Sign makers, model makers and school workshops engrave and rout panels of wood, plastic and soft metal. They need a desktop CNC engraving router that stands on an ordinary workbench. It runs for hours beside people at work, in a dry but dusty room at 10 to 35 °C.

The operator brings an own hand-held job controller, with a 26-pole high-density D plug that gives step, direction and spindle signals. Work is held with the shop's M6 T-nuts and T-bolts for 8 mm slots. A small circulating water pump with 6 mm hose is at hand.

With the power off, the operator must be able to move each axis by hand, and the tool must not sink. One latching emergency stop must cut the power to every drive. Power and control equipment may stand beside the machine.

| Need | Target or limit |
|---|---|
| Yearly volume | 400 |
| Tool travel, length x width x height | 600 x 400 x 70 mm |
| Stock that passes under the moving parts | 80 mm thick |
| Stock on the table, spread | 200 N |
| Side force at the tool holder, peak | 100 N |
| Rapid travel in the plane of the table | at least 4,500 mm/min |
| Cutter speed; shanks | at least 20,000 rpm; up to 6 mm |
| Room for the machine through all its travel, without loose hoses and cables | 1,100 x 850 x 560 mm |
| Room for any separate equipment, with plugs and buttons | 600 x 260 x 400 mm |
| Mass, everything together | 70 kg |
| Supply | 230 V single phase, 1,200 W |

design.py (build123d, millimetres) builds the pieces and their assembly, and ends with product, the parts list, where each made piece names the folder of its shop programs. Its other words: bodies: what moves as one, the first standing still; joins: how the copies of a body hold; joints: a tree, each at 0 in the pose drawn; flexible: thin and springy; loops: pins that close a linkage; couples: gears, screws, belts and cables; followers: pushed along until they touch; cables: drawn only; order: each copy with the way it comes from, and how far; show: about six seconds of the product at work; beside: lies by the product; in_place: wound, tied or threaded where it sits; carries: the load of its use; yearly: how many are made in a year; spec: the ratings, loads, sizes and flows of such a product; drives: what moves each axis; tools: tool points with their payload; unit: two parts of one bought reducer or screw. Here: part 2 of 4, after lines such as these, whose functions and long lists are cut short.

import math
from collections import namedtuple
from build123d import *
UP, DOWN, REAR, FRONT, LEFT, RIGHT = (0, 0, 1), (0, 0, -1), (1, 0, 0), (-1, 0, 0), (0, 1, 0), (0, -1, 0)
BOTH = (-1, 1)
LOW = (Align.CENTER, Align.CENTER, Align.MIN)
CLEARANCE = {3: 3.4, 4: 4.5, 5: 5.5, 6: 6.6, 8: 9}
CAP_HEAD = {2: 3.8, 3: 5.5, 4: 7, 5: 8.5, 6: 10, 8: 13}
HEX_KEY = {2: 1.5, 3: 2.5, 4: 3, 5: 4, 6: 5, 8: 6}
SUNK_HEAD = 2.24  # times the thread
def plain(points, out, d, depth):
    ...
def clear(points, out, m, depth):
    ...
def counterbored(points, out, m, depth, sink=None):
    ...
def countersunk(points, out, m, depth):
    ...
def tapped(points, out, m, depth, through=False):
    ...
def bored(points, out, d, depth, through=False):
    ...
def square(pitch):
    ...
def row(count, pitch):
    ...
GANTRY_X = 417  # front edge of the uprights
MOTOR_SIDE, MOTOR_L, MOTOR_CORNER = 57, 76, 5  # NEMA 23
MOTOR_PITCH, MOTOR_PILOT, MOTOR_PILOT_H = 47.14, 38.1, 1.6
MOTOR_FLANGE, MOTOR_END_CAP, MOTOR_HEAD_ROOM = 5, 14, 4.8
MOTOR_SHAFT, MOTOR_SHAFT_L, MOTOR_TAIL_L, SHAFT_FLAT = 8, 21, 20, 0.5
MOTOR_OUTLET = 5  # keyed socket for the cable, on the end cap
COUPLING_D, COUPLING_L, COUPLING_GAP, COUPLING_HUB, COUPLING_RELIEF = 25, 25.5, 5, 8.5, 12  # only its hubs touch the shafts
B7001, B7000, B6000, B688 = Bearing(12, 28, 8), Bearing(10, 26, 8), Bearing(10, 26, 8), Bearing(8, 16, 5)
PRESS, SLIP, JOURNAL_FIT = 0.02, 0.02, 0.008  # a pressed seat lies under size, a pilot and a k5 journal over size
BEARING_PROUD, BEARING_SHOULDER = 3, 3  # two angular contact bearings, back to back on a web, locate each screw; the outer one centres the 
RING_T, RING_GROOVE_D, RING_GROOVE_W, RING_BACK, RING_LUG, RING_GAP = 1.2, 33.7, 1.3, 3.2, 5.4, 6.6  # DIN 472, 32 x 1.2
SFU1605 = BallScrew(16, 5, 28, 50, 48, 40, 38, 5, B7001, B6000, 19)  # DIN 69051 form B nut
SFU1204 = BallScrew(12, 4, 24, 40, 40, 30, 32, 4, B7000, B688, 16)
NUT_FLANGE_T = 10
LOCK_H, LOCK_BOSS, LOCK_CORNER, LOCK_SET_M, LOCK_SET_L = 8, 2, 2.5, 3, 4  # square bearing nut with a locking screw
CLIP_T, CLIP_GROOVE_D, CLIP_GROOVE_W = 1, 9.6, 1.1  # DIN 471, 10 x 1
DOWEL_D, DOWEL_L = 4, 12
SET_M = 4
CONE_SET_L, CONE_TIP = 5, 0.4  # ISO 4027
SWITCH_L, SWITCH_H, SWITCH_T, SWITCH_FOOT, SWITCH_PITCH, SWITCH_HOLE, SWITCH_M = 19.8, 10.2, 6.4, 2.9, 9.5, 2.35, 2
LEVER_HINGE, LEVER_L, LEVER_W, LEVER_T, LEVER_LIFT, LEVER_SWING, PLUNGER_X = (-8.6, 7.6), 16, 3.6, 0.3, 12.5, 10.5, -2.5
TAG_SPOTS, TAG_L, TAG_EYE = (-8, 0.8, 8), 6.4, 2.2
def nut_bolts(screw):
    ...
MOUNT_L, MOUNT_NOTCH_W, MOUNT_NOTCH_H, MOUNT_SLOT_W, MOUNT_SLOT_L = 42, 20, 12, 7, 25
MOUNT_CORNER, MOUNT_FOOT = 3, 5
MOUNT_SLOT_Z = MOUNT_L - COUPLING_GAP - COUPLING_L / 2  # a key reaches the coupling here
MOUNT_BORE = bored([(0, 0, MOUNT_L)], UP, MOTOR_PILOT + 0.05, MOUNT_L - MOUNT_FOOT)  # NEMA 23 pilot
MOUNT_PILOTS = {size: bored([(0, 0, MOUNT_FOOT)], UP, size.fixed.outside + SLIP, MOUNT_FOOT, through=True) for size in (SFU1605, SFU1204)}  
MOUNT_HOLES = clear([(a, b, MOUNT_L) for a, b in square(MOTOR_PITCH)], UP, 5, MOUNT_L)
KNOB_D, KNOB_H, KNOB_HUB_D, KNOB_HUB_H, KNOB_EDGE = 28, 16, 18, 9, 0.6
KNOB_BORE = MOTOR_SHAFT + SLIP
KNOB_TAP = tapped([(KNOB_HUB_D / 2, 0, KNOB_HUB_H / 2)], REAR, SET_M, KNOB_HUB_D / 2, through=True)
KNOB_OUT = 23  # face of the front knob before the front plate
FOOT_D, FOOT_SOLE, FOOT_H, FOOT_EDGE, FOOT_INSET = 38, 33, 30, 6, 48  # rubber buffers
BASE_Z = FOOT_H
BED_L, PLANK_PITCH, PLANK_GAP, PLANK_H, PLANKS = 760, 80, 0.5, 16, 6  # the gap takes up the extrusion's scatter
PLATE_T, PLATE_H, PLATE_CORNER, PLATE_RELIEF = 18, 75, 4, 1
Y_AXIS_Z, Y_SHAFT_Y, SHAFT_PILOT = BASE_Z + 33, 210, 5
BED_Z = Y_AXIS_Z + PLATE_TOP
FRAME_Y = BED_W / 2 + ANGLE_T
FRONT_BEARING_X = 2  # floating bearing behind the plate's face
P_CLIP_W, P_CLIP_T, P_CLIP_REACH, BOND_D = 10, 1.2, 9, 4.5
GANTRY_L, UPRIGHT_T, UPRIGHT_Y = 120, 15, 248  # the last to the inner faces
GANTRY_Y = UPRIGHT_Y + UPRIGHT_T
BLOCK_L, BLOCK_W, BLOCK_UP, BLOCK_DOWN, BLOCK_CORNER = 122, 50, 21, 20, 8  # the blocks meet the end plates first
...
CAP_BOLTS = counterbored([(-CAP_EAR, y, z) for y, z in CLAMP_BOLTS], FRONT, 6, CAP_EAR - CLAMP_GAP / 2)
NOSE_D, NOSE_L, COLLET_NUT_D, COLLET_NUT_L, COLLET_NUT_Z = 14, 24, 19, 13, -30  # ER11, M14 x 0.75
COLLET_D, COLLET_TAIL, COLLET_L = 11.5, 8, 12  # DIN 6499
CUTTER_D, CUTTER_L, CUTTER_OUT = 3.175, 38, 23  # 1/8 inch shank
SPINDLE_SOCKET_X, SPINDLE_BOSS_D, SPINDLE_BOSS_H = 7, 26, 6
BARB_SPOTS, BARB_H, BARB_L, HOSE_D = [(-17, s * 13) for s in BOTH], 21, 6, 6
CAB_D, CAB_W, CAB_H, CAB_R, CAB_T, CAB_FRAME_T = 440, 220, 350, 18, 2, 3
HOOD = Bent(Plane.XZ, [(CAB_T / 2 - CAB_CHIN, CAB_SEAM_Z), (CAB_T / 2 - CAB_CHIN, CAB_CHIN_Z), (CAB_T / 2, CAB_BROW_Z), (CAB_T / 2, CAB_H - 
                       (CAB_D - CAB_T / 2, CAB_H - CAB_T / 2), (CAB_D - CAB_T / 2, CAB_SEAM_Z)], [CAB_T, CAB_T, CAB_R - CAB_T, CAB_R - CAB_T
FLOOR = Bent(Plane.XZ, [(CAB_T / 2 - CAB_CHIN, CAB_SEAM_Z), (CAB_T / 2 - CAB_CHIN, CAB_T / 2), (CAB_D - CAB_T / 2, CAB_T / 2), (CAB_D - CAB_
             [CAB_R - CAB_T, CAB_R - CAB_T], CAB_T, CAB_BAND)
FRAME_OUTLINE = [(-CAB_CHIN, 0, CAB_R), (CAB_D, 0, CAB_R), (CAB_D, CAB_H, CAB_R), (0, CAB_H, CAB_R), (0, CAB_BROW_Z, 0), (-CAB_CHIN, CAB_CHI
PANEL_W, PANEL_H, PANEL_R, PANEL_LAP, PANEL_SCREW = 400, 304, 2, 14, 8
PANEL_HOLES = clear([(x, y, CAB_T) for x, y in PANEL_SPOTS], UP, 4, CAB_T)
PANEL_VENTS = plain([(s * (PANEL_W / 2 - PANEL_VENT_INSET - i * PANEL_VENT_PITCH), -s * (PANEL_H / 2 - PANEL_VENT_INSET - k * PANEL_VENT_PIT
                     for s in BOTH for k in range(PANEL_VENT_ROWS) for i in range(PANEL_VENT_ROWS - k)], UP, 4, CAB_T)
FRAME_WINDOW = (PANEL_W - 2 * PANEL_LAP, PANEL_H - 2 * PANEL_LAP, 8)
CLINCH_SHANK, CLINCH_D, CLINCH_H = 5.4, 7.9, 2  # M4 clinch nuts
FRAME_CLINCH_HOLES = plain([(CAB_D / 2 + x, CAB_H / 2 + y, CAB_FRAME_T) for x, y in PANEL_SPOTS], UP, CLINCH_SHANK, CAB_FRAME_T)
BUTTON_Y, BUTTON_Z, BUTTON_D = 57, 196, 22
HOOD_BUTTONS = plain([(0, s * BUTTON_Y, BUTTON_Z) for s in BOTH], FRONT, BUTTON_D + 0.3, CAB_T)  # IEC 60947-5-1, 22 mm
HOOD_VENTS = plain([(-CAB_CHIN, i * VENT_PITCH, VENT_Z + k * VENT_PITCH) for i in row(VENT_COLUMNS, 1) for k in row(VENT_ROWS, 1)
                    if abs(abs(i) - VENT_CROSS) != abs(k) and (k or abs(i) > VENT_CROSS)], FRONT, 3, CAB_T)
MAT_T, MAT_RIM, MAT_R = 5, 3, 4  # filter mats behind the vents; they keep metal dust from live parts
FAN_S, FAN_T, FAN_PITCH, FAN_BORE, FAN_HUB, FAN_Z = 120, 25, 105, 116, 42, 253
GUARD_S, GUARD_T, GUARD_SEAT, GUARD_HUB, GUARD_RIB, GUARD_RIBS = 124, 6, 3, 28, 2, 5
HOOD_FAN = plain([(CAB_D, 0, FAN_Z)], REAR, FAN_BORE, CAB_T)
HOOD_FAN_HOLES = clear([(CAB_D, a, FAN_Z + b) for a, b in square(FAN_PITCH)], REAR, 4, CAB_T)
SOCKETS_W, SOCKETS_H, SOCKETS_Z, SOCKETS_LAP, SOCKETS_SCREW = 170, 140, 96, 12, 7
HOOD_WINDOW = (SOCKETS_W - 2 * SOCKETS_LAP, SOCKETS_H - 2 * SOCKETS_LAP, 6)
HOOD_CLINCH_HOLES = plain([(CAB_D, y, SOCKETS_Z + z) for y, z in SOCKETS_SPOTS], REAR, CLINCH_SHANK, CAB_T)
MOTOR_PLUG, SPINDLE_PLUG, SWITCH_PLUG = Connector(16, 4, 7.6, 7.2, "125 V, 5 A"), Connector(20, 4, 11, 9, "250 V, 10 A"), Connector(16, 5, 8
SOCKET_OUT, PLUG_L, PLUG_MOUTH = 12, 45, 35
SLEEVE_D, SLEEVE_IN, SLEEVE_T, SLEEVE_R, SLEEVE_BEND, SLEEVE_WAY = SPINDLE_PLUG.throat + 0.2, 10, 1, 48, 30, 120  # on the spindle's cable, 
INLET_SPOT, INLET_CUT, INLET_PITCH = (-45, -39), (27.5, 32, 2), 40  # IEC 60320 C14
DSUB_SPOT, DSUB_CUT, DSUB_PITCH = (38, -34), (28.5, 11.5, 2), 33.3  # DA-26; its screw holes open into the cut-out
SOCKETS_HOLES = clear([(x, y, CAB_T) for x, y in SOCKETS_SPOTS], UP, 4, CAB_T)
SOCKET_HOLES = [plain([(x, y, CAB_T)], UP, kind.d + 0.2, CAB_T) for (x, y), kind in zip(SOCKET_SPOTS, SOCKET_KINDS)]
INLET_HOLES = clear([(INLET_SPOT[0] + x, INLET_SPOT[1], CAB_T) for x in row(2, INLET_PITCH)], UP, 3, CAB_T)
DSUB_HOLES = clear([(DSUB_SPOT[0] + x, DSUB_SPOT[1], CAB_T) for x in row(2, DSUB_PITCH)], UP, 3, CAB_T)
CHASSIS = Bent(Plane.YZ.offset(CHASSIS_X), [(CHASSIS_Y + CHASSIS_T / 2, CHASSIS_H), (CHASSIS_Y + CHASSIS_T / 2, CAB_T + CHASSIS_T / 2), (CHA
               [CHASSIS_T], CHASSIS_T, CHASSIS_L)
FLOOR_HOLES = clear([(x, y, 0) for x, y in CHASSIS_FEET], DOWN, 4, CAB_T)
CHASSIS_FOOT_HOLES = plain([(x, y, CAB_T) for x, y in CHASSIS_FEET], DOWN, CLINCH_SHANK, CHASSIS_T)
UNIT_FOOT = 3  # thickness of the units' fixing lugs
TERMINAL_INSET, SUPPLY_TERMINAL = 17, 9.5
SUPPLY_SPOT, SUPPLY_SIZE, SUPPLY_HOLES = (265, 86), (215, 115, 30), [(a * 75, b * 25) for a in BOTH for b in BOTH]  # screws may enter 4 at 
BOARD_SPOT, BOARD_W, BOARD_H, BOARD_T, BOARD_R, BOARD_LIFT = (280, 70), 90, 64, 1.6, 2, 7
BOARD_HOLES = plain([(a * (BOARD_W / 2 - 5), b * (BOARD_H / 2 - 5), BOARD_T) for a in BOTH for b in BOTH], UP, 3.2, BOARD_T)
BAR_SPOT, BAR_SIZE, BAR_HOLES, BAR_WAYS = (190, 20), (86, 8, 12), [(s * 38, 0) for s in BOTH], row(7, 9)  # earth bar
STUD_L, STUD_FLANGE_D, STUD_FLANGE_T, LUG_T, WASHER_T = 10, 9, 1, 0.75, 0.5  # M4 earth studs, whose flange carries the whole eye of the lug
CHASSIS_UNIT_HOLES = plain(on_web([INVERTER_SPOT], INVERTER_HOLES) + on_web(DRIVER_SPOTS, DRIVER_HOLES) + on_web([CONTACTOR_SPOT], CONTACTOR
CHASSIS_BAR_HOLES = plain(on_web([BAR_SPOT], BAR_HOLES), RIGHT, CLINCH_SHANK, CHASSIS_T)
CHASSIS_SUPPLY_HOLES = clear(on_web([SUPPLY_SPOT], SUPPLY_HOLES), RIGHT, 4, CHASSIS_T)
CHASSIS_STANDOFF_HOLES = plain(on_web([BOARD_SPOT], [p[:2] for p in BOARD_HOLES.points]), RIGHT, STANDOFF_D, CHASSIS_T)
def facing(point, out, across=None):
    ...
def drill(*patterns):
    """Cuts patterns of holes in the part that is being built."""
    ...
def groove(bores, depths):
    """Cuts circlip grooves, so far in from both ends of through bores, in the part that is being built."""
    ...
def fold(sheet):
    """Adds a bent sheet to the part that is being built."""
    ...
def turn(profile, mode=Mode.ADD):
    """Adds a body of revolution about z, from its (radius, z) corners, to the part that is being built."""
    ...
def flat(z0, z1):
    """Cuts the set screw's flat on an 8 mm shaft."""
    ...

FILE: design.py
def motor_mount(size):
    with BuildPart() as mount:
        Box(MOTOR_SIDE, MOTOR_SIDE, MOUNT_L, align=LOW)
        chamfer(mount.edges().filter_by(Axis.Z), MOUNT_CORNER)
        drill(MOUNT_BORE, MOUNT_PILOTS[size], MOUNT_HOLES)
        Box(MOUNT_NOTCH_W, MOTOR_SIDE, MOUNT_NOTCH_H, align=LOW, mode=Mode.SUBTRACT)
        with BuildSketch(Plane.YZ):
            with Locations((0, MOUNT_SLOT_Z)):
                SlotOverall(MOUNT_SLOT_L, MOUNT_SLOT_W, rotation=90)
        extrude(amount=MOTOR_SIDE / 2, mode=Mode.SUBTRACT)
    return mount.part


def make_motor_mount():
    return motor_mount(SFU1605)


def make_z_motor_mount():
    return motor_mount(SFU1204)


KNOB_PROFILE = [(KNOB_HUB_D / 2 - KNOB_EDGE, 0), (KNOB_HUB_D / 2, KNOB_EDGE), (KNOB_HUB_D / 2, KNOB_HUB_H), (KNOB_D / 2 - KNOB_EDGE, KNOB_HUB_H),
                (KNOB_D / 2, KNOB_HUB_H + KNOB_EDGE), (KNOB_D / 2, KNOB_H - KNOB_EDGE), (KNOB_D / 2 - KNOB_EDGE, KNOB_H)]


def make_knob():
    with BuildPart() as knob:
        turn([(0, 0), *KNOB_PROFILE, (0, KNOB_H)])  # the rim is knurled
        drill(bored([(0, 0, 0)], DOWN, KNOB_BORE, KNOB_H, through=True), KNOB_TAP)
    return knob.part


# ================================================================ Gantry
def make_y_block():
    with BuildPart() as block:
        with BuildSketch(Plane.YZ):
            Polygon(*BLOCK_OUTLINE, align=None)
        extrude(amount=BLOCK_L / 2, both=True)
        drill(BLOCK_BORE, BLOCK_TAPS)
        groove(BLOCK_BORE, BLOCK_GROOVES)
    return block.part


def make_nut_housing():
    with BuildPart() as housing:
        with Locations((0, 0, -BLOCK_DOWN)):
            Box(HOUSING_L, HOUSING_W, BLOCK_UP + BLOCK_DOWN, align=LOW)
        drill(HOUSING_BORE, HOUSING_NUT_TAPS, HOUSING_TAPS)
    return housing.part


def make_cross_plate():
    with BuildPart() as plate:
        Box(GANTRY_L, 2 * GANTRY_Y, CROSS_T, align=(Align.MIN, Align.CENTER, Align.MIN))
        drill(CROSS_BLOCK_HOLES, CROSS_HOUSING_BOLTS, CROSS_UPRIGHT_BOLTS, CROSS_DOWEL)
        with BuildSketch(Plane(CROSS_SLOT_AT)):
            SlotOverall(CROSS_SLOT_L, CROSS_DOWEL.d, rotation=90)
        extrude(amount=-CROSS_DOWEL.depth, mode=Mode.SUBTRACT)
    return plate.part


def make_gusset():
    with BuildPart() as gusset:
        with BuildSketch(Plane.YZ):
            Rectangle(GUSSET_LEG, GUSSET_T, align=Align.MIN)
            Rectangle(GUSSET_T, GUSSET_LEG, align=Align.MIN)
        extrude(amount=GANTRY_L)
        drill(GUSSET_HOLES, GUSSET_TAPS)
    return gusset.part


def upright(side):
    with BuildPart() as plate:
        with BuildSketch(Plane.XZ):
            Polygon(*UPRIGHT_OUTLINE, align=None)
        extrude(amount=UPRIGHT_T, dir=(0, side, 0))
        drill(*upright_holes(side).values())
    return plate.part


def make_left_upright():
    return upright(1)


def make_right_upright():
    return upright(-1)


def make_batten():
    with BuildPart() as batten:
        Box(BATTEN_T, BATTEN_W, FRONT_COVER_H)
        drill(BATTEN_END_TAPS, BATTEN_COVER_TAPS)
    return batten.part


def make_front_cover():
    with BuildPart() as cover:
        with BuildSketch():
            RectangleRounded(FRONT_COVER_W, FRONT_COVER_H, COVER_CORNER)
        extrude(amount=COVER_T)
        drill(FRONT_COVER_HOLES)
    return cover.part


def folded(sheet, *patterns):
    with BuildPart() as piece:
        fold(sheet)
        if sheet.corner:
            tips = [sheet.plane.from_local_coords((*sheet.points[k], s * sheet.width / 2)) for k in (0, -1) for s in BOTH]
            fillet([piece.edges().sort_by_distance(tip)[0] for tip in tips], sheet.corner)
        drill(*patterns)
    return piece.part


def make_rear_cover():
    return folded(REAR_COVER, REAR_COVER_HOLES, REAR_COVER_TOP_HOLES)


def make_chain_tray():
    return folded(TRAY, TRAY_HOLES, TRAY_CHAIN_HOLES)


def make_y_chain_bracket():
    return folded(Y_BRACKET, Y_BRACKET_HOLES, Y_BRACKET_CHAIN_HOLES)


def make_x_chain_bracket():
    return folded(X_BRACKET, X_BRACKET_HOLES, X_BRACKET_CHAIN_HOLES)


# ================================================================ Carriage and slide
def make_carriage_block():
    with BuildPart() as block:
        Box(CARRIAGE_T, CARRIAGE_W, CARRIAGE_H)
        with Locations((0, CARRIAGE_W / 2, 0)):
            Box(CARRIAGE_T, 2 * X_NUT_SLOT_DEEP, X_NUT_SLOT_W, mode=Mode.SUBTRACT)
        drill(CARRIAGE_BORES, CARRIAGE_NUT_BORE, CARRIAGE_NUT_TAPS, *CARRIAGE_TAPS, *CARRIAGE_DOWELS)
        groove(CARRIAGE_BORES, CARRIAGE_GROOVES)
    return block.part


def make_z_top_plate():
    with BuildPart() as plate:
        with Locations((-TOP_FRONT, 0, 0)):
            Box(TOP_FRONT + Z_PLATE_REAR, CARRIAGE_W, TOP_T, align=(Align.MIN, Align.CENTER, Align.MIN))
        drill(*TOP_SEATS, TOP_PILOTS, TOP_SHAFT_BOLTS, TOP_BOLTS, TOP_DOWELS, TOP_MOTOR_TAPS, TOP_BRACKET_TAPS, TOP_SWITCH_TAPS)
    return plate.part


def make_z_bottom_plate():
    with BuildPart() as plate:
        with Locations((-BOTTOM_FRONT, 0, 0)):
            Box(BOTTOM_FRONT + Z_PLATE_REAR, CARRIAGE_W, BOTTOM_T, align=(Align.MIN, Align.CENTER, Align.MAX))
        drill(BOTTOM_PASSAGE, BOTTOM_SEAT, BOTTOM_PILOTS, BOTTOM_SETS, BOTTOM_BOLTS, BOTTOM_DOWELS)
    return plate.part


def make_slide_block():
    with BuildPart() as block:
        Box(SLIDE_T, CARRIAGE_W, SLIDE_H, align=(Align.CENTER, Align.CENTER, Align.MAX))
        Box(SLIDE_T, Z_NUT_SLOT_W, 2 * Z_NUT_SLOT_DEEP, mode=Mode.SUBTRACT)
        drill(SLIDE_BORES, SLIDE_NUT_BORE, SLIDE_NUT_TAPS, SLIDE_PLATE_TAPS, SLIDE_SADDLE_TAPS, SLIDE_DOWELS, *SLIDE_SETS)
    return block.part


def make_slide_plate():
    with BuildPart() as plate:
        Box(SLIDE_PLATE_T, CARRIAGE_W, SLIDE_PLATE_H, align=(Align.MAX, Align.CENTER, Align.MAX))
        drill(SLIDE_PLATE_BOLTS, SLIDE_PLATE_HOLES, SLIDE_PLATE_DOWELS)
    return plate.part


def saddle_section():
    with BuildSketch() as section:
        with Locations((CLAMP_GAP / 2, 0)):
            Rectangle(CLAMP_BACK - CLAMP_GAP / 2, CARRIAGE_W, align=(Align.MIN, Align.CENTER))
        Circle(SPINDLE_D / 2, mode=Mode.SUBTRACT)  # seat of the 65 mm spindle
    return section.sketch


def make_clamp_saddle():
    with BuildPart() as saddle:
        extrude(saddle_section(), amount=CLAMP_H / 2, both=True)
        drill(SADDLE_BOLTS, SADDLE_TAPS, SADDLE_DOWELS)
    return saddle.part


def cap_section():
    with BuildSketch() as section:
        Polygon(*CAP_OUTLINE, align=None)
        fillet([v for v in section.vertices() if math.isclose(abs(v.Y), CAP_NECK / 2)], CAP_ROOT)  # the cutter's radius
        Circle(SPINDLE_D / 2, mode=Mode.SUBTRACT)
    return section.sketch


def make_clamp_cap():
    with BuildPart() as cap:
        extrude(cap_section(), amount=CLAMP_H / 2, both=True)
        drill(CAP_BOLTS)
    return cap.part


# ================================================================ Cabinet
def make_cabinet_hood():
    with BuildPart() as hood:
        fold(HOOD)
        with BuildSketch(Plane.YZ.offset(CAB_D)):
            with Locations((0, SOCKETS_Z)):
                RectangleRounded(*HOOD_WINDOW)
        extrude(amount=-CAB_T, mode=Mode.SUBTRACT)
        drill(HOOD_BUTTONS, HOOD_FAN, HOOD_FAN_HOLES, HOOD_CLINCH_HOLES, HOOD_VENTS)
    return hood.part


def make_cabinet_floor():
    return folded(FLOOR, FLOOR_HOLES)


def frame_section():
    with BuildSketch() as section:
        Polygon(*[p[:2] for p in FRAME_OUTLINE], align=None)
        fillet([v for v in section.vertices() if not CAB_R < v.Y < CAB_H - CAB_R], CAB_R)
        with Locations((CAB_D / 2, CAB_H / 2)):
            RectangleRounded(*FRAME_WINDOW, mode=Mode.SUBTRACT)
    return section.sketch


def make_cabinet_frame():
    with BuildPart() as frame:
        extrude(frame_section(), amount=CAB_FRAME_T)
        drill(FRAME_CLINCH_HOLES)
    return frame.part


def make_side_panel():
    with BuildPart() as panel:
        with BuildSketch():
            RectangleRounded(PANEL_W, PANEL_H, PANEL_R)
        extrude(amount=CAB_T)
        drill(PANEL_HOLES, PANEL_VENTS)
    return panel.part


def make_socket_plate():
    with BuildPart() as plate:
        with BuildSketch():
            RectangleRounded(SOCKETS_W, SOCKETS_H, PANEL_R)
            for spot, cut_out in ((INLET_SPOT, INLET_CUT), (DSUB_SPOT, DSUB_CUT)):
                with Locations(spot):
                    RectangleRounded(*cut_out, mode=Mode.SUBTRACT)
            with Locations(DSUB_SPOT):
                SlotCenterToCenter(DSUB_PITCH, DSUB_HOLES.d, mode=Mode.SUBTRACT)
        extrude(amount=CAB_T)
        drill(SOCKETS_HOLES, *SOCKET_HOLES, INLET_HOLES)
    return plate.part


def make_chassis():
    return folded(CHASSIS, CHASSIS_FOOT_HOLES, CHASSIS_UNIT_HOLES, CHASSIS_BAR_HOLES, CHASSIS_SUPPLY_HOLES, CHASSIS_STANDOFF_HOLES)


def make_interface_board():
    with BuildPart() as board:
        with BuildSketch():
            RectangleRounded(BOARD_W, BOARD_H, BOARD_R)
        extrude(amount=BOARD_T)
        drill(BOARD_HOLES)
    return board.part


# ================================================================ Standard fasteners
def hex_socket(top, across, depth):
    with BuildSketch(Plane.XY.offset(top)) as socket:
        RegularPolygon(across / 2, 6, major_radius=False)
    extrude(socket.sketch, amount=-depth, mode=Mode.SUBTRACT)


def screw_tip(m, length):
    return [(0, -length), (0.39 * m, -length), (m / 2, 0.12 * m - length)]


def cap_screw(m, length):
    """ISO 4762"""
    r = CAP_HEAD[m] / 2
    with BuildPart() as screw:
        turn([*screw_tip(m, length), (m / 2, 0), (r, 0), (r, 0.9 * m), (r - 0.09 * m, m), (0, m)])
        hex_socket(m, HEX_KEY[m], 0.55 * m)
    return screw.part

def button_screw(m, length):
    """ISO 7380"""
    with BuildPart() as screw:
        with BuildSketch(Plane.XZ):
            with BuildLine():
                Polyline((0.39 * m, 0.55 * m), (0, 0.55 * m), *screw_tip(m, length), (m / 2, 0), (0.95 * m, 0), (0.95 * m, 0.08 * m))
                RadiusArc((0.95 * m, 0.08 * m), (0.39 * m, 0.55 * m), -m)
            make_face()
        revolve(axis=Axis.Z)
        hex_socket(0.55 * m, HEX_KEY[m] - 0.5, 0.35 * m)
    return screw.part


def sunk_screw(m, length):
    """ISO 10642"""
    r = SUNK_HEAD * m / 2
    with BuildPart() as screw:
        turn([*screw_tip(m, length), (m / 2, m / 2 - r), (r, 0), (0, 0)])
        hex_socket(0, HEX_KEY[m] - 0.5 - 0.5 * (m > 4), 0.4 * m)
    return screw.part


def set_screw(length, m=SET_M):
    """ISO 4026"""
    with BuildPart() as screw:
        turn([*screw_tip(m, length), (m / 2, 0), (0, 0)])
        hex_socket(0, m / 2, 0.57 * m)
    return screw.part


def make_cone_set_screw():
    """ISO 4027"""
    with BuildPart() as screw:
        turn([(0, -CONE_SET_L), (CONE_TIP / 2, -CONE_SET_L), (SET_M / 2, (SET_M - CONE_TIP) / 2 - CONE_SET_L), (SET_M / 2, 0), (0, 0)])
        hex_socket(0, SET_M / 2, 0.57 * SET_M)
    return screw.part


def hex_nut(m, across, height):
    with BuildPart() as nut:
        with BuildSketch():
            RegularPolygon(across / 2, 6, major_radius=False)
            Circle(m / 2, mode=Mode.SUBTRACT)
        extrude(amount=height)
    return nut.part


def make_nylon_nut():
    """ISO 10511 M4"""
    with BuildPart() as nut:
        add(hex_nut(4, 7, 3.2))
        turn([(2, 3.2), (3.3, 3.2), (3.3, 4.5), (2.8, 5), (2, 5)])
    return nut.part


def make_weld_stud():
    with BuildPart() as stud:
        turn([(0, 0), (STUD_FLANGE_D / 2, 0), (STUD_FLANGE_D / 2, STUD_FLANGE_T), (2, STUD_FLANGE_T), (2, STUD_L - 0.4), (1.6, STUD_L), (0, STUD_L)])
    return stud.part


def make_jack_post():
    with BuildPart() as post:
        with BuildSketch():
            RegularPolygon(2.5, 6, major_radius=False)
        extrude(amount=5)
        turn([*screw_tip(3, 6), (1.5, 0), (0, 0)])
        with Locations((0, 0, 5)):
            Hole(1.5, 4)
    return post.part


def cable_tie(tongue):
    """Drawn shut round a chain's tongue and the bundle on it."""
    width, middle = tongue[1] - tongue[0], sum(tongue) / 2
    with BuildPart() as tie:
        with BuildSketch(Plane.YZ):
            with Locations((-CHAIN_BAR / 2, middle)):
                RectangleRounded(2 * COMB_SEAT + CHAIN_BAR + 2 * TIE_T, width + 2 * TIE_T, TIE_T)
                Rectangle(2 * COMB_SEAT + CHAIN_BAR, width, mode=Mode.SUBTRACT)
        extrude(amount=TIE_W / 2, both=True)
        with Locations((0, COMB_SEAT, middle)):
            Box(6.2, 4.6, 6.4, align=(Align.CENTER, Align.MIN, Align.CENTER))
    return tie.part


def make_p_clip():
    """Its screw stands on the origin; the lead runs along x."""
    r = BOND_D / 2 + P_CLIP_T
    with BuildPart() as clip:
        with BuildSketch(Plane.YZ):
            with Locations((-P_CLIP_W / 2, 0)):
                Rectangle(P_CLIP_W / 2 + P_CLIP_REACH, 2 * P_CLIP_T, align=Align.MIN)
            with Locations((P_CLIP_REACH, r)):
                Circle(r)
                Circle(BOND_D / 2, mode=Mode.SUBTRACT)
        extrude(amount=P_CLIP_W / 2, both=True)
        Hole(2.15)
    return clip.part


def ring(bore, outside, height):
    with BuildPart() as piece:
        Cylinder(outside / 2, height, align=LOW)
        Hole(bore / 2)
    return piece.part


def dowel_pin(length):
    with BuildPart() as dowel:
        Cylinder(DOWEL_D / 2, length, align=LOW)
        chamfer(dowel.edges().filter_by(GeomType.CIRCLE), 0.4)
    return dowel.part


def make_clinch_nut():
    with BuildPart() as nut:
        turn([(2, -0.9), (CLINCH_SHANK / 2, -0.9), (CLINCH_SHANK / 2, 0), (CLINCH_D / 2, 0), (CLINCH_D / 2, CLINCH_H), (2, CLINCH_H)])
    return nut.part


def rubber_pad(d, height):
    with BuildPart() as pad:
        Cone(0.42 * d, d / 2, height, align=(Align.CENTER, Align.CENTER, Align.MAX))
    return pad.part


def make_circlip():
    with BuildPart() as clip:
        with BuildSketch():
            with Locations((0, 0.36)):
                Circle(CLIP_GROOVE_D / 2 + 1.44)
            with Locations((-2.6, -5.6), (2.6, -5.6)):  # lugs for the pliers
                Circle(1.7)
                Circle(0.6, mode=Mode.SUBTRACT)
            Circle(CLIP_GROOVE_D / 2, mode=Mode.SUBTRACT)
            Rectangle(2.4, 10, align=(Align.CENTER, Align.MAX), mode=Mode.SUBTRACT)
        extrude(amount=CLIP_T)
    return clip.part


def make_bore_circlip():
    r = RING_GROOVE_D / 2
    with BuildPart() as clip:
        with BuildSketch():
            Circle(r)
            with Locations((0, -0.2 * RING_BACK)):
                Circle(r - 0.8 * RING_BACK, mode=Mode.SUBTRACT)
            with Locations(*[(x, -13) for x in row(2, RING_GAP + RING_LUG)]):  # lugs for the pliers
                Circle(RING_LUG / 2)
                Circle(1.25, mode=Mode.SUBTRACT)
            Circle(r, mode=Mode.INTERSECT)
            Rectangle(RING_GAP + 0.2, RING_GROOVE_D, align=(Align.CENTER, Align.MAX), mode=Mode.SUBTRACT)
        extrude(amount=RING_T)
    return clip.part


# ================================================================ Bought drive parts
def inner_ring(size):
    return ring(size.bore, size.bore + 0.32 * (size.outside - size.bore), size.width)


def outer_ring(size):
    with BuildPart() as bearing:
        Cylinder(size.outside / 2, size.width, align=LOW)
        chamfer(bearing.edges().filter_by(GeomType.CIRCLE), 0.3)
        Hole((size.bore + 0.32 * (size.outside - size.bore)) / 2 + 0.1)
        with Locations((0, 0, 0), (0, 0, size.width)):  # the shields lie under the ring's faces
            Cylinder((size.bore + 0.72 * (size.outside - size.bore)) / 2, 0.8, mode=Mode.SUBTRACT)
    return bearing.part


def ball_bush(size):
    with BuildPart() as bush:
        Cylinder(size.outside / 2, size.length, align=LOW)
        chamfer(bush.edges().filter_by(GeomType.CIRCLE), 0.5)
        with Locations(*[(0, 0, size.length / 2 + z) for z in row(2, size.span - size.groove)]):
            Cylinder(size.outside / 2, size.groove, mode=Mode.SUBTRACT)
            Cylinder(size.outside / 2 - 0.6, size.groove)
        with Locations((0, 0, 0), (0, 0, size.length)):  # the end seals lie inside the sleeve
            Cylinder(0.3 * size.outside + 0.2 * size.shaft, 2, mode=Mode.SUBTRACT)
        Hole(size.shaft / 2 + 0.02)
    return bush.part


# Each drive's frame: origin on the screw's shoulder at the fixed bearings, z toward the motor, x toward the mount's key slot.
# seat: the face that the mount stands on; thread: its length; nut: the nut's flange seat
Drive = namedtuple("Drive", "frame screw seat thread nut")
Y_SHOULDER, X_SHOULDER, Z_SHOULDER = (face - BEARING_PROUD for face in (BED_L - PLATE_T, UPRIGHT_Y, Z_TOP))
Y_DRIVE = Drive(facing((Y_SHOULDER, 0, Y_AXIS_Z), REAR, LEFT), SFU1605, BEARING_PROUD + PLATE_T, Y_SHOULDER - FRONT_BEARING_X - B6000.width,
                GANTRY_X + (GANTRY_L - HOUSING_L) / 2 - Y_SHOULDER)
X_DRIVE = Drive(facing((X_AXIS_X, X_SHOULDER, X_AXIS_Z), LEFT, FRONT), SFU1605, BEARING_PROUD + UPRIGHT_T, X_SHOULDER + UPRIGHT_Y + X_FLOAT, X_NUT_Y - X_SHOULDER)
Z_DRIVE = Drive(facing((Z_AXIS_X, 0, Z_SHOULDER), UP, REAR), SFU1204, BEARING_PROUD + TOP_T, Z_SHOULDER - Z_BOTTOM + Z_FLOAT, SLIDE_Z - Z_NUT_SLOT_DEEP - Z_SHOULDER)
DRIVES = (Y_DRIVE, X_DRIVE, Z_DRIVE)


def bearing_stack(drive):
    return drive.seat + BEARING_PROUD


def journal_length(drive):
    return bearing_stack(drive) + LOCK_H + 0.3


def spacer_size(drive):
    """Bore, outside and length of the ring between the fixed bearings; it is picked to suit its plate's web, so that the lock nut preloads the pair."""
    size = drive.screw.fixed
    return size.bore + 0.1, size.bore + 4, bearing_stack(drive) - 2 * size.width


def ball_screw(drive):
    """The thread at its major diameter, with the ends that the screw's maker machines to order."""
    size, end = drive.screw, drive.seat + MOUNT_L - MOTOR_SHAFT_L - 1
    r, fixed, loose, drive_r = size.d / 2, size.fixed.bore / 2, (size.floating.bore + JOURNAL_FIT) / 2, MOTOR_SHAFT / 2
    bearing_end = -drive.thread - size.floating.width
    stub = bearing_end - (0.3 if drive is Z_DRIVE else 3)
    tail = [(drive_r, stub), (drive_r, -Y_SHOULDER - KNOB_OUT)] if drive is Y_DRIVE else []
    with BuildPart() as screw:
        profile = [(0, end), (drive_r - 0.4, end), (drive_r, end - 0.4), (drive_r, journal_length(drive)), (fixed, journal_length(drive)), (fixed, 0), (r - 0.4, 0), (r, -0.4),
                   (r, 0.8 - drive.thread), (r - 0.8, -drive.thread), (loose, -drive.thread), (loose, stub), *tail]
        turn([*profile, (0, profile[-1][1])])
        flat(end, journal_length(drive) + 1)
        if tail:
            flat(tail[-1][1], tail[-1][1] + KNOB_H)
        if drive is not Z_DRIVE:
            with BuildSketch(Plane.XY.offset(bearing_end)):
                Circle(loose + 1)
                Circle(CLIP_GROOVE_D / 2, mode=Mode.SUBTRACT)
            extrude(amount=-CLIP_GROOVE_W, mode=Mode.SUBTRACT)
    return screw.part


def ball_nut(size):
    """The flange's seat lies on z = 0, the body above it; the flats face along y."""
    with BuildPart() as nut:
        with BuildSketch():
            Circle(size.flange / 2)
            Rectangle(size.flange, size.flats, mode=Mode.INTERSECT)
            with Locations(*nut_bolts(size), *[(x, 0) for x in row(2, size.circle)]):
                Circle(CLEARANCE[size.bolt] / 2, mode=Mode.SUBTRACT)
        extrude(amount=-NUT_FLANGE_T)
        Cylinder(size.body / 2 - 0.01, size.length - NUT_FLANGE_T, align=LOW)
        chamfer(nut.edges().group_by(Axis.Z)[-1], 0.8)
        Hole(size.d / 2 + 0.2)
        with Locations((0, 0, -NUT_FLANGE_T), (0, 0, size.length - NUT_FLANGE_T)):  # seats of the wipers
            Cylinder((size.d + size.body) / 4, 2, mode=Mode.SUBTRACT)
    return nut.part


def lock_tap(size):
    corner = (size.lock - LOCK_CORNER) / math.sqrt(2)
    return tapped([(corner, 0, (LOCK_BOSS + LOCK_H) / 2)], REAR, LOCK_SET_M, corner, through=True)


def bearing_nut(size):
    """Its boss bears on the inner ring alone."""
    with BuildPart() as nut:
        Cylinder(size.fixed.bore / 2 + 2, LOCK_BOSS, align=LOW)
        with BuildSketch(Plane.XY.offset(LOCK_BOSS)) as body:
            Rectangle(size.lock, size.lock, rotation=45)
            chamfer(body.vertices(), LOCK_CORNER)
        extrude(amount=LOCK_H - LOCK_BOSS)
        Hole(size.fixed.bore / 2)
        drill(lock_tap(size))
    return nut.part


def motor_section(head_room):
    with BuildSketch() as section:
        Rectangle(MOTOR_SIDE, MOTOR_SIDE)
        chamfer(section.vertices(), MOTOR_CORNER if head_room else MOUNT_CORNER)
        with PolarLocations(MOTOR_PITCH / math.sqrt(2), 4, 45):
            Circle(MOTOR_HEAD_ROOM if head_room else 2.55, mode=Mode.SUBTRACT)
            if head_room:
                Rectangle(MOTOR_SIDE, 2 * MOTOR_HEAD_ROOM, align=(Align.MIN, Align.CENTER), mode=Mode.SUBTRACT)
        Circle(MOTOR_SHAFT / 2 + 0.1, mode=Mode.SUBTRACT)
    return section.sketch


def make_motor_flange():
    """Its face lies on z = 0 and looks down."""
    with BuildPart() as flange:
        extrude(motor_section(False), amount=MOTOR_FLANGE)
        Cylinder(MOTOR_PILOT / 2, MOTOR_PILOT_H, align=(Align.CENTER, Align.CENTER, Align.MAX))
        Hole(MOTOR_SHAFT / 2 + 0.1)
    return flange.part


def make_motor_end_cap():
    """The cable leaves along +y."""
    with BuildPart() as cap:
        extrude(Pos(0, 0, MOTOR_L) * motor_section(True), amount=-MOTOR_END_CAP)
        with Locations((0, MOTOR_SIDE / 2, MOTOR_L - MOTOR_END_CAP / 2)):
            Box(14, 2 * MOTOR_OUTLET, 10)
    return cap.part


def make_motor_stator():
    with BuildPart() as stator:
        extrude(Pos(0, 0, MOTOR_FLANGE) * motor_section(True), amount=MOTOR_L - MOTOR_FLANGE - MOTOR_END_CAP)
    return stator.part


def make_motor_shaft():
    with BuildPart() as shaft:
        with Locations((0, 0, -MOTOR_SHAFT_L)):
            Cylinder(MOTOR_SHAFT / 2, MOTOR_SHAFT_L + MOTOR_L + MOTOR_TAIL_L, align=LOW)
        chamfer(shaft.edges().filter_by(GeomType.CIRCLE), 0.4)
        flat(-MOTOR_SHAFT_L, 1 - COUPLING_GAP)
        flat(MOTOR_L + MOTOR_TAIL_L, MOTOR_L + MOTOR_TAIL_L - KNOB_H)
    return shaft.part


COUPLING_TAPS = tapped([(COUPLING_D / 2, 0, z) for z in (COUPLING_HUB / 2, COUPLING_L - COUPLING_HUB / 2)], REAR, SET_M, COUPLING_D / 2, through=True)


def make_coupling():
    with BuildPart() as coupling:
        Cylinder(COUPLING_D / 2, COUPLING_L, align=LOW)
        chamfer(coupling.edges().filter_by(GeomType.CIRCLE), 0.5)
        Hole(MOTOR_SHAFT / 2 + 0.01)
        with Locations((0, 0, COUPLING_L / 2)):  # relieved between the hubs, so that the motor's shaft stands clear of what flexes
            Cylinder(COUPLING_RELIEF / 2, COUPLING_L - 2 * COUPLING_HUB, mode=Mode.SUBTRACT)
        for k, z in enumerate(row(4, 2)):  # slits from alternate sides let it flex
            with Locations(((-1) ** k * 6, 0, COUPLING_L / 2 + z)):
                Box(COUPLING_D, COUPLING_D + 1, 0.6, mode=Mode.SUBTRACT)
        drill(COUPLING_TAPS)
    return coupling.part


def make_spindle_body():
    """Its lower end lies on z = 0."""
    r, top = SPINDLE_D / 2, SPINDLE_L - SPINDLE_CAP_L
    with BuildPart() as body:
        turn([(NOSE_D / 2 + 0.1, 0), (r - 2, 0), (r, 2), (r, SPINDLE_NOSE_L - 0.4), (r - 0.4, SPINDLE_NOSE_L), (r, SPINDLE_NOSE_L + 0.4),
              (r, top - 0.4), (r - 0.4, top), (NOSE_D / 2 + 0.1, top)])
    return body.part


def make_spindle_cap():
    r, low = SPINDLE_D / 2, SPINDLE_L - SPINDLE_CAP_L
    with BuildPart() as cap:
        turn([(0, low), (r - 0.4, low), (r, low + 0.4), (r, SPINDLE_L - 1.5), (r - 1.5, SPINDLE_L), (0, SPINDLE_L)])
        with Locations((SPINDLE_SOCKET_X, 0, SPINDLE_L)):
            Cylinder(SPINDLE_BOSS_D / 2, SPINDLE_BOSS_H, align=LOW)
            Cylinder(SPINDLE_PLUG.d / 2, SPINDLE_BOSS_H + SOCKET_OUT - CAB_T, align=LOW)
        with Locations((SPINDLE_SOCKET_X, 0, SPINDLE_L + SPINDLE_BOSS_H + SOCKET_OUT - CAB_T)):
            Hole(SPINDLE_PLUG.d / 2 - 1.4, 9)
        with BuildSketch(Plane.XY.offset(SPINDLE_L)):  # water fittings with their hose nuts
            with Locations(*BARB_SPOTS):
                RegularPolygon(6, 6)
        extrude(amount=5)
        with Locations(*[(x, y, SPINDLE_L) for x, y in BARB_SPOTS]):
            Cylinder(4.5, BARB_H - BARB_L, align=LOW)
            Cylinder(2.5, BARB_H, align=LOW)
        with Locations(*[(x, y, SPINDLE_L + BARB_H) for x, y in BARB_SPOTS]):
            Hole(1.5, BARB_H)
        with Locations((0, 0, SPINDLE_L)):
            with PolarLocations(r - 6, 4):  # the cap's screws lie in these
                Hole(3, 1.5)
    return cap.part


def make_spindle_shaft():
    r, nose = NOSE_D / 2, -NOSE_L
    with BuildPart() as shaft:
        turn([(COLLET_D / 2, nose), (r, nose), (r, SPINDLE_L - SPINDLE_CAP_L - 5), (0, SPINDLE_L - SPINDLE_CAP_L - 5), (0, nose + 20),
              (COLLET_TAIL / 2, nose + 20), (COLLET_TAIL / 2, nose + COLLET_L)])
        with Locations(*[(x, 0, -7) for x in row(2, NOSE_D + 3)]):  # spanner flats
            Box(4, NOSE_D, 7, mode=Mode.SUBTRACT)
    return shaft.part


def make_collet():
    jaws = CUTTER_D / 2 - 0.02  # as the nut draws them shut
    with BuildPart() as collet:
        turn([(jaws, COLLET_NUT_Z), (4, COLLET_NUT_Z), (COLLET_D / 2, -NOSE_L - 2), (COLLET_D / 2, -NOSE_L), (COLLET_TAIL / 2, COLLET_L - NOSE_L), (jaws, COLLET_L - NOSE_L)])
        with Locations((0, 0, COLLET_NUT_Z)):
            with PolarLocations(0, 3, angular_range=180):
                Box(COLLET_D + 1, 0.4, COLLET_L + 2, align=LOW, mode=Mode.SUBTRACT)
    return collet.part


def make_collet_nut():
    r, top = COLLET_NUT_D / 2, COLLET_NUT_Z + COLLET_NUT_L
    with BuildPart() as nut:
        turn([(4, COLLET_NUT_Z), (r - 2, COLLET_NUT_Z), (r, COLLET_NUT_Z + 2), (r, top), (NOSE_D / 2, top), (NOSE_D / 2, -NOSE_L - 2), (COLLET_D / 2, -NOSE_L - 2)])
        with BuildSketch(Plane.XY.offset(COLLET_NUT_Z)):
            Circle(r + 1)
            RegularPolygon(8.5, 6, major_radius=False, mode=Mode.SUBTRACT)
        extrude(amount=7, mode=Mode.SUBTRACT)
    return nut.part


def make_cutter():
    tip = COLLET_NUT_Z - CUTTER_OUT
    with BuildPart() as cutter:
        turn([(0, tip), (0.1, tip), (CUTTER_D / 2, tip + 6), (CUTTER_D / 2, tip + CUTTER_L), (0, tip + CUTTER_L)])
        with Locations((0, 0, tip)):  # ground back to the middle, which gives the edge
            Box(CUTTER_D, CUTTER_D, 9, align=(Align.MIN, Align.CENTER, Align.MIN), mode=Mode.SUBTRACT)
    return cutter.part


def chain_member(start, end, outer_eyes, inner_eyes, bars):
    """Two side plates along x, halved where the neighbours lap them, and bars (middle, side, length) between; it bends toward y."""
    inside = CHAIN_W - 2 * CHAIN_SIDE
    with BuildPart() as member:
        with BuildSketch(*[Plane.XY.offset(z) for z in row(2, CHAIN_W - CHAIN_SIDE)]):
            with Locations((start, 0)):
                Rectangle(end - start, CHAIN_H, align=(Align.MIN, Align.CENTER))
            for eyes, play in ((outer_eyes, 0), (inner_eyes, CHAIN_PLAY)):
                for x in eyes:
                    with Locations((x, 0)):
                        Circle(CHAIN_H / 2)
                        Circle((PIVOT_PIN + play) / 2, mode=Mode.SUBTRACT)
        extrude(amount=CHAIN_SIDE / 2, both=True)
        for eyes, across in ((outer_eyes, inside), (inner_eyes, CHAIN_W)):
            for x in eyes:
                with BuildSketch(*[Plane.XY.offset(z) for z in row(2, across)]):
                    with Locations((x, 0)):
                        Circle(CHAIN_H / 2 + CHAIN_PLAY)
                        Rectangle(12, CHAIN_H + 2)
                extrude(amount=(CHAIN_SIDE + CHAIN_PLAY) / 2, both=True, mode=Mode.SUBTRACT)
        for x in outer_eyes:
            with Locations(*[(x, 0, z) for z in row(2, CHAIN_W)]):
                Cylinder(PIVOT_D / 2, 2 * PIVOT_T, mode=Mode.SUBTRACT)
        for x, side, length in bars:
            with Locations((x, side * (CHAIN_H - CHAIN_BAR) / 2, 0)):
                Box(length, CHAIN_BAR, inside - 2 * CHAIN_PLAY)
                Box(CHAIN_PITCH / 2 - 1, CHAIN_BAR, inside)
    return member.part


def chain_link_piece(chain):
    """The lids outside the bend meet when the chain is straight, the frames inside when it is fully bent."""
    lid, frame = (CHAIN_PITCH - CHAIN_H * math.tan(math.radians(a / 2)) for a in (CHAIN_GIVE, chain_bend(chain)))
    with BuildPart() as link:
        add(chain_member(0, CHAIN_PITCH, [0], [CHAIN_PITCH], [(CHAIN_PITCH / 2, -1, lid), (CHAIN_PITCH / 2, 1, frame)]))
        with Locations((CHAIN_PITCH / 2, CHAIN_H / 2, 0)):
            Box(CHAIN_PITCH / 3, 2 * CHAIN_BAR, CHAIN_W - 3 * CHAIN_SIDE, mode=Mode.SUBTRACT)
        with Locations((CHAIN_PITCH / 2, 0, DIVIDER_LANE)):
            Box(DIVIDER_L, CHAIN_H - CHAIN_BAR, DIVIDER_T)
    return link.part


def chain_comb():
    """The fixed end's two tongues, with a lip that keeps the ties on."""
    under = -COMB_SEAT - CHAIN_BAR
    with BuildPart() as comb:
        with BuildSketch():
            with Locations((-CHAIN_END, 0)):
                Polygon((COMB_LIP, -CHAIN_H / 2), (COMB_LIP, -COMB_SEAT), (-COMB_L, -COMB_SEAT), (-COMB_L, under - COMB_LIP), (COMB_LIP - COMB_L, under - COMB_LIP),
                        (COMB_LIP - COMB_L, under), (0, under), (0, -CHAIN_H / 2), align=None)
        extrude(amount=COMB_W / 2, both=True)
        with Locations((-CHAIN_END, 0, DIVIDER_LANE)):
            Box(COMB_L, CHAIN_H, TONGUES[0][0] - TONGUES[1][1], align=(Align.MAX, Align.CENTER, Align.CENTER), mode=Mode.SUBTRACT)
    return comb.part


def make_chain_fixed_end():
    floor = 2 * (CHAIN_END - CHAIN_BOLT)
    with BuildPart() as end:
        add(chain_member(-CHAIN_END, 0, [], [0], [(-CHAIN_BOLT, -1, floor)]))
        with Locations((-CHAIN_BOLT, -(CHAIN_H + CHAIN_FOOT) / 2, 0)):
            Box(floor, CHAIN_FOOT, COMB_W)
        add(chain_comb())
        drill(clear([(-CHAIN_BOLT, -CHAIN_H / 2 - CHAIN_FOOT, z) for z in CHAIN_BOLTS], RIGHT, 4, CHAIN_BAR + CHAIN_FOOT))
    return end.part


def make_chain_moving_end():
    with BuildPart() as end:
        add(chain_member(0, CHAIN_END, [0], [], [(CHAIN_BOLT, 1, 2 * (CHAIN_END - CHAIN_BOLT))]))
        add(chain_comb(), rotation=(0, 0, 180))
        drill(clear([(CHAIN_BOLT, CHAIN_H / 2, z) for z in CHAIN_BOLTS], LEFT, 4, CHAIN_BAR))
    return end.part


def make_chain_pivot():
    with BuildPart() as pivot:
        turn([(0, 0), (PIVOT_D / 2, 0), (PIVOT_D / 2, -PIVOT_T), (PIVOT_PIN / 2, -PIVOT_T), (PIVOT_PIN / 2, -CHAIN_SIDE), (0, -CHAIN_SIDE)])
    return pivot.part


# ================================================================ Bought electrical parts; those in a panel have its front on z = 0
def make_stop_body():
    with BuildPart() as body:
        turn([(0, -13), (BUTTON_D / 2, -13), (BUTTON_D / 2, 0), (14.75, 0), (14.75, 10), (13.75, 11), (9.15, 11), (9.15, 4), (0, 4)])
    return body.part


def make_stop_head():
    with BuildPart() as head:
        turn([(0, 9), (9, 9), (9, 17), (14, 17), (14, 24), (20, 26), (20, 39), (0, 39)])
        fillet(head.edges().group_by(Axis.Z)[-1], 7)
        turn([(8, 39), (8, 38), (9, 38), (9, 39)], Mode.SUBTRACT)  # the joint round its centre cap
    return head.part


def make_start_body():
    with BuildPart() as body:
        turn([(0, -13), (BUTTON_D / 2, -13), (BUTTON_D / 2, 0), (14.75, 0), (14.75, 9), (13.5, 10), (12.15, 10), (12.15, 1), (0, 1)])
    return body.part


def make_start_button():
    with BuildPart() as button:
        turn([(0, 5), (12, 5), (12, 15), (0, 15)])
        fillet(button.edges().group_by(Axis.Z)[-1], 1.5)
    return button.part


def make_contact_block():
    with BuildPart() as block:
        with Locations((0, 0, -16)):
            Box(30, 30, 6)
        with Locations((0, 0, -33)):
            with GridLocations(10, 0, 2, 1):
                Box(9.7, 38, 28)
        with Locations((0, 0, -47)):
            with GridLocations(10, 28, 2, 2):  # terminal screws
                Hole(3, 2)
    return block.part


def round_socket(kind):
    """The flange bears on the panel's back, at z = 0."""
    r = kind.d / 2
    with BuildPart() as socket:
        turn([(0, -9), (r, -9), (r, -2.5), (r + 1.5, -2.5), (r + 1.5, 0), (r, 0), (r, SOCKET_OUT), (r - 1.4, SOCKET_OUT), (r - 1.4, 2.5), (0, 2.5)])
        with Locations((0, 0, 2.5)):
            with PolarLocations(kind.circle / 2, kind.poles, 90 + 180 / kind.poles):
                Hole(0.8, 8)
    return socket.part


def round_plug(kind):
    """The socket's end lies on z = 0."""
    r = kind.d / 2
    with BuildPart() as plug:
        turn([(0, -8.5), (r - 1.55, -8.5), (r - 1.55, 0), (r, 0), (r, -7), (r + 2, -7), (r + 2, 5), (r + 0.5, 5), (r + 0.5, 20), (r - 2, PLUG_L - 17),
              (r - 2, PLUG_MOUTH), (kind.throat / 2, PLUG_MOUTH), (kind.throat / 2, 15), (0, 15)])
        with BuildSketch(Plane.XY.offset(PLUG_L - 15.5)):  # the cord grip
            Rectangle(kind.d + 3, 6)
            Circle(r - 3, mode=Mode.SUBTRACT)
        extrude(amount=5)
        with Locations((0, 0, -1)):
            with PolarLocations(r + 2, 20, 9):  # the ring's grip
                Box(0.8, 1, 9, mode=Mode.SUBTRACT)
    return plug.part


def make_cable_sleeve():
    """The plug's mouth lies on z = 0; it bends toward x."""
    with BuildPart() as sleeve:
        with BuildSketch() as section:
            Circle(SLEEVE_D / 2)
            Circle(SLEEVE_D / 2 - SLEEVE_T, mode=Mode.SUBTRACT)
        extrude(amount=-SLEEVE_IN)
        revolve(section.sketch, Axis((SLEEVE_R, 0, 0), LEFT), SLEEVE_BEND)
    return sleeve.part


def make_switch_case():
    """The origin lies between its screws, half way through; the lever is on the side of y, hinged at -x."""
    top = SWITCH_H - SWITCH_FOOT
    with BuildPart() as case:
        with Locations((0, top - SWITCH_H / 2, 0)):
            Box(SWITCH_L, SWITCH_H, SWITCH_T)
        chamfer(case.edges().filter_by(Axis.Z), 0.4)
        with GridLocations(SWITCH_PITCH, 0, 2, 1):
            Hole(SWITCH_HOLE / 2)
        with Locations((PLUNGER_X, top - 1.4, 0)):  # the plunger's guide
            Box(2.9, 2.8, 2.1, mode=Mode.SUBTRACT)
        with Locations(LEVER_HINGE):
            Cylinder(0.65, LEVER_W + 0.2, mode=Mode.SUBTRACT)
    return case.part


def make_switch_lever():
    over_plunger = LEVER_HINGE[1] + (PLUNGER_X - LEVER_HINGE[0]) * math.tan(math.radians(LEVER_LIFT))
    with BuildPart() as lever:
        with Locations(Location((*LEVER_HINGE, 0), LEVER_LIFT)):
            Cylinder(0.6, LEVER_W)
            Box(LEVER_L, LEVER_T, LEVER_W, align=(Align.MIN, Align.CENTER, Align.CENTER))
        with Locations(facing((PLUNGER_X, over_plunger - 0.1, 0), RIGHT)):
            Cylinder(1, 2.5, align=LOW)
    return lever.part


def make_switch_tags():
    with BuildPart() as tags:
        with Locations(*[(x, -SWITCH_FOOT - TAG_L / 2, 0) for x in TAG_SPOTS]):
            Box(0.5, TAG_L, SWITCH_T / 2)
        with Locations(facing((0, TAG_EYE - SWITCH_FOOT - TAG_L, 0), REAR)):
            Cylinder(0.8, SWITCH_L, mode=Mode.SUBTRACT)
    return tags.part


def make_inlet():
    w, h, r = INLET_CUT
    with BuildPart() as inlet:
        with BuildSketch():
            Polygon((-25, -4), (-15.5, -18), (15.5, -18), (25, -4), (25, 4), (15.5, 18), (-15.5, 18), (-25, 4), align=None)
        extrude(amount=3)
        with BuildSketch():
            RectangleRounded(w - 0.4, h - 0.4, r + 0.3)
        extrude(amount=-24)
        with BuildSketch(Plane.XY.offset(3)):
            Polygon((-12.3, -3.3), (12.3, -3.3), (12.3, 8.3), (7.3, 13.3), (-7.3, 13.3), (-12.3, 8.3), align=None)
        extrude(amount=-16.5, mode=Mode.SUBTRACT)
        with Locations((-7, 3, -14), (7, 3, -14), (0, 7, -14)):
            Box(2, 4, 15.5, align=LOW)
        with BuildSketch(Plane.XY.offset(3)):  # the fuse's drawer
            with Locations((0, -10)):
                Rectangle(24, 8)
                Rectangle(23, 7, mode=Mode.SUBTRACT)
        extrude(amount=-1.5, mode=Mode.SUBTRACT)
        drill(countersunk([(x, 0, 3) for x in row(2, INLET_PITCH)], UP, 3, 3))
    return inlet.part


def make_data_socket():
    w, h, r = DSUB_CUT
    with BuildPart() as socket:
        with BuildSketch():
            RectangleRounded(39.2, 12.5, 1)
        extrude(amount=1)
        with BuildSketch():  # the rear shell
            Trapezoid(w - 1, h - 0.8, 80, rotation=180)
            fillet(vertices(), r)
        extrude(amount=-4.5)
        with BuildSketch(Plane.XY.offset(-9)):
            Trapezoid(24.7, 7.9, 80, rotation=180)
        extrude(amount=16)
        with Locations(*[(x, y, 7) for y, count in ((2, 9), (0, 9), (-2, 8)) for x in row(count, 2.29)]):
            Hole(0.45, 5)
        drill(plain([(x, 0, 1) for x in row(2, DSUB_PITCH)], UP, 3.1, 1))
    return socket.part


def make_fan_frame():
    """The outlet face lies on z = 0."""
    with BuildPart() as frame:
        with BuildSketch(Plane.XY, Plane.XY.offset(FAN_T - 4)):
            RectangleRounded(FAN_S, FAN_S, 6)
        extrude(amount=4)
        Cylinder(FAN_S / 2 - 0.2, FAN_T, align=LOW)
        with GridLocations(FAN_PITCH, FAN_PITCH, 2, 2):  # closed corners
            Cylinder(4.5, FAN_T, align=LOW)
        Hole(FAN_BORE / 2 - 0.2)
        Cylinder(FAN_HUB / 2, 3.4, align=LOW)
        with PolarLocations(0, 2, angular_range=180):
            Box(FAN_BORE + 1, 4.4, 3.4, align=LOW)
        drill(plain([(a, b, FAN_T) for a, b in square(FAN_PITCH)], UP, 4.3, FAN_T))
    return frame.part


def make_fan_rotor():
    with BuildPart() as blade:
        for r, lean in ((FAN_HUB / 2 - 3, 48), (FAN_BORE / 2 - 5, 30)):
            with BuildSketch(Plane((r, 0, 14), (0, math.cos(math.radians(lean)), math.sin(math.radians(lean))), (1, 0, 0))):
                Rectangle(16 / math.sin(math.radians(lean)), 1.4)
        loft()
    with BuildPart() as rotor:
        with Locations((0, 0, 3.8)):
            Cylinder(FAN_HUB / 2, FAN_T - 4.3, align=LOW)
        with PolarLocations(0, 7):
            add(blade.part)
    return rotor.part


def make_fan_guard():
    with BuildPart() as guard:
        with BuildSketch():
            RectangleRounded(GUARD_S, GUARD_S, 5)
            for r in range(int(FAN_BORE / 2), GUARD_HUB // 2, -6):
                Circle(r, mode=Mode.SUBTRACT)
                Circle(r - 3.5)
            with PolarLocations(0, 4, angular_range=180):  # the spokes are pairs of ribs
                with GridLocations(0, GUARD_RIBS, 1, 2):
                    Rectangle(FAN_BORE + 2, GUARD_RIB)
        extrude(amount=GUARD_T)
        drill(counterbored([(a, b, GUARD_T) for a, b in square(FAN_PITCH)], UP, 4, GUARD_T, GUARD_T - GUARD_SEAT))
    return guard.part


def filter_mat(size):
    """Its self-adhesive face lies on z = 0."""
    with BuildPart() as mat:
        with BuildSketch():
            RectangleRounded(*size, MAT_R)
        extrude(amount=MAT_T)
    return mat.part


def terminal_row(size):
    return row(size[0] // 9, 8)


def panel_unit(size, holes, ribs):
    """A cased unit that stands on z = 0, with a fixing lug at each end and a row of terminals before each."""
    w, h, deep = size
    with BuildPart() as unit:
        Box(w, h, UNIT_FOOT, align=LOW)
        Box(w, h - 22, deep, align=LOW)
        with Locations(*[(x, y, deep) for x in terminal_row(size) for y in row(2, h - 2 * TERMINAL_INSET)]):
            Hole(2.5, 4)
        with Locations(*[(s * w / 2, 0, 10 + 7 * k) for s in BOTH for k in range(ribs)]):  # cooling ribs or vents
            Box(4, h - 40, 3.5, mode=Mode.SUBTRACT)
        with Locations((0, 0, deep)):  # keypad, switches or indicator
            Box(0.6 * w, 0.3 * h, 2, mode=Mode.SUBTRACT)
        drill(clear([(x, y, UNIT_FOOT) for x, y in holes], UP, 4, UNIT_FOOT))
    return unit.part


def make_supply():
    length, w, h = SUPPLY_SIZE
    with BuildPart() as supply:
        Box(length, w, h, align=LOW)
        with Locations((length / 2, 0, h)):  # the terminals' end
            Box(34, w, 26, mode=Mode.SUBTRACT)
        with Locations(*[(length / 2 - 9, y, h - 13) for y in row(10, SUPPLY_TERMINAL)]):
            Box(15, 1.5, 8, align=LOW)
        with BuildSketch(Plane.XY.offset(h)):  # the fan's grille
            with Locations((-length / 2 + 38, 0)):
                for r in (30, 23, 16):
                    Circle(r)
                    Circle(r - 4, mode=Mode.SUBTRACT)
        extrude(amount=-1, mode=Mode.SUBTRACT)
        with Locations(*[(x, y, 0) for x, y in SUPPLY_HOLES]):
            Hole(2, 5)
    return supply.part


def ring_lug(size):
    with BuildPart() as lug:
        with BuildSketch():
            Circle(4)
            Rectangle(8, 3, align=(Align.MIN, Align.CENTER))
            Circle(2.15, mode=Mode.SUBTRACT)
        extrude(amount=LUG_T)
        with BuildSketch(Plane.YZ.offset(7)):
            with Locations((0, size.barrel / 2 + 0.1)):
                Circle(size.barrel / 2)
        extrude(amount=size.length - 7)
    return lug.part


def make_earth_bar():
    length, w, deep = BAR_SIZE
    with BuildPart() as bar:
        Box(length, w, deep, align=LOW)
        with Locations(*[(x, 0, deep) for x in BAR_WAYS]):  # a screw clamps each wire
            Cylinder(3, 3, align=LOW)
        drill(plain([(x, w / 2, deep / 2) for x in BAR_WAYS], LEFT, 5, w), clear([(x, y, deep) for x, y in BAR_HOLES], UP, 4, deep))
    return bar.part


# ================================================================ Places
HALF_TURN = Rot(0, 0, 180)
FRONT_PLATE_AT, REAR_PLATE_AT = Pos(0, 0, Y_AXIS_Z), Pos(BED_L - PLATE_T, 0, Y_AXIS_Z)
SIDES_AT = [Pos(0, -FRAME_Y, BASE_Z), Pos(BED_L, FRAME_Y, BASE_Z) * HALF_TURN]
PLANKS_AT = [Pos(0, y, BED_Z) for y in row(PLANKS, PLANK_PITCH)]
FEET_AT = [Pos(x, s * Y_SHAFT_Y, 0) for s in BOTH for x in (FOOT_INSET, BED_L - FOOT_INSET)]
TRAY_AT = Pos(TRAY_X, FRAME_Y, TRAY_Z)
BLOCKS_AT = [Pos(GANTRY_X + GANTRY_L / 2, s * Y_SHAFT_Y, Y_AXIS_Z) for s in BOTH]
HOUSING_AT, CROSS_AT = Pos(GANTRY_X + GANTRY_L / 2, 0, Y_AXIS_Z), Pos(GANTRY_X, 0, CROSS_Z)
GUSSETS_AT = [Pos(GANTRY_X, -UPRIGHT_Y, UPRIGHT_Z), Pos(GANTRY_X + GANTRY_L, UPRIGHT_Y, UPRIGHT_Z) * HALF_TURN]
UPRIGHT_AT = {s: Pos(GANTRY_X, s * UPRIGHT_Y, UPRIGHT_Z) for s in BOTH}
FRONT_COVER_AT = facing((GANTRY_X + BATTEN_U - BATTEN_T / 2, 0, X_AXIS_Z), FRONT, RIGHT)
REAR_COVER_AT = Pos(GANTRY_X + GANTRY_L, 0, BEAM_Z)
CARRIAGE_AT, TOP_AT, BOTTOM_AT = Pos(X_AXIS_X, 0, X_AXIS_Z), Pos(Z_AXIS_X, 0, Z_TOP), Pos(Z_AXIS_X, 0, Z_BOTTOM)
X_BRACKET_AT = Pos(Z_AXIS_X, X_BRACKET_Y, Z_TOP + TOP_T)
SLIDE_AT, SLIDE_PLATE_AT = Pos(Z_AXIS_X, 0, SLIDE_Z), Pos(Z_AXIS_X - SLIDE_T / 2, 0, SLIDE_Z)

CLAMP_AT, SPINDLE_AT = Pos(SPINDLE_X, 0, SLIDE_Z - CLAMP_DOWN), Pos(SPINDLE_X, 0, SPINDLE_Z)
SPINDLE_PLUG_AT = SPINDLE_AT * Pos(SPINDLE_SOCKET_X, 0, SPINDLE_L + SPINDLE_BOSS_H + SOCKET_OUT - CAB_T)
SLEEVE_AT = SPINDLE_PLUG_AT * Pos(0, 0, PLUG_MOUTH) * Rot(0, 0, SLEEVE_WAY)
SLEEVE_END = SLEEVE_AT * Pos(SLEEVE_R, 0, 0) * Rot(0, SLEEVE_BEND, 0) * Pos(-SLEEVE_R, 0, 0)
CHAINS = {"Y": Y_CHAIN, "X": X_CHAIN}
LINKS_AT = {axis: [start * Location((x, y, 0), a) for x, y, a in chain_pins(CHAINS[axis])]  # the last is the moving end's
            for axis, start in (("Y", facing(Y_CHAIN_AT, RIGHT, REAR)), ("X", facing(X_CHAIN_AT, FRONT, RIGHT)))}
Y_BRACKET_PLACE = Pos(*Y_BRACKET_AT)
CHAIN_SEATS = [(TRAY_AT, TRAY_CHAIN_HOLES, CHAIN_BAR + CHAIN_FOOT), (X_BRACKET_AT, X_BRACKET_CHAIN_HOLES, CHAIN_BAR), (Y_BRACKET_PLACE, Y_BRACKET_CHAIN_HOLES, CHAIN_BAR)]
TIES_AT = [end * Pos(-CHAIN_END - (COMB_L - COMB_LIP) / 2 - 0.5, 0, 0) for at in LINKS_AT.values() for end in (at[0], at[-1] * HALF_TURN)]
PIVOTS_AT = [facing((0, 0, s * CHAIN_W / 2), (0, 0, s)) for s in BOTH]
MOTORS_AT = [d.frame * Pos(0, 0, d.seat + MOUNT_L) for d in DRIVES]
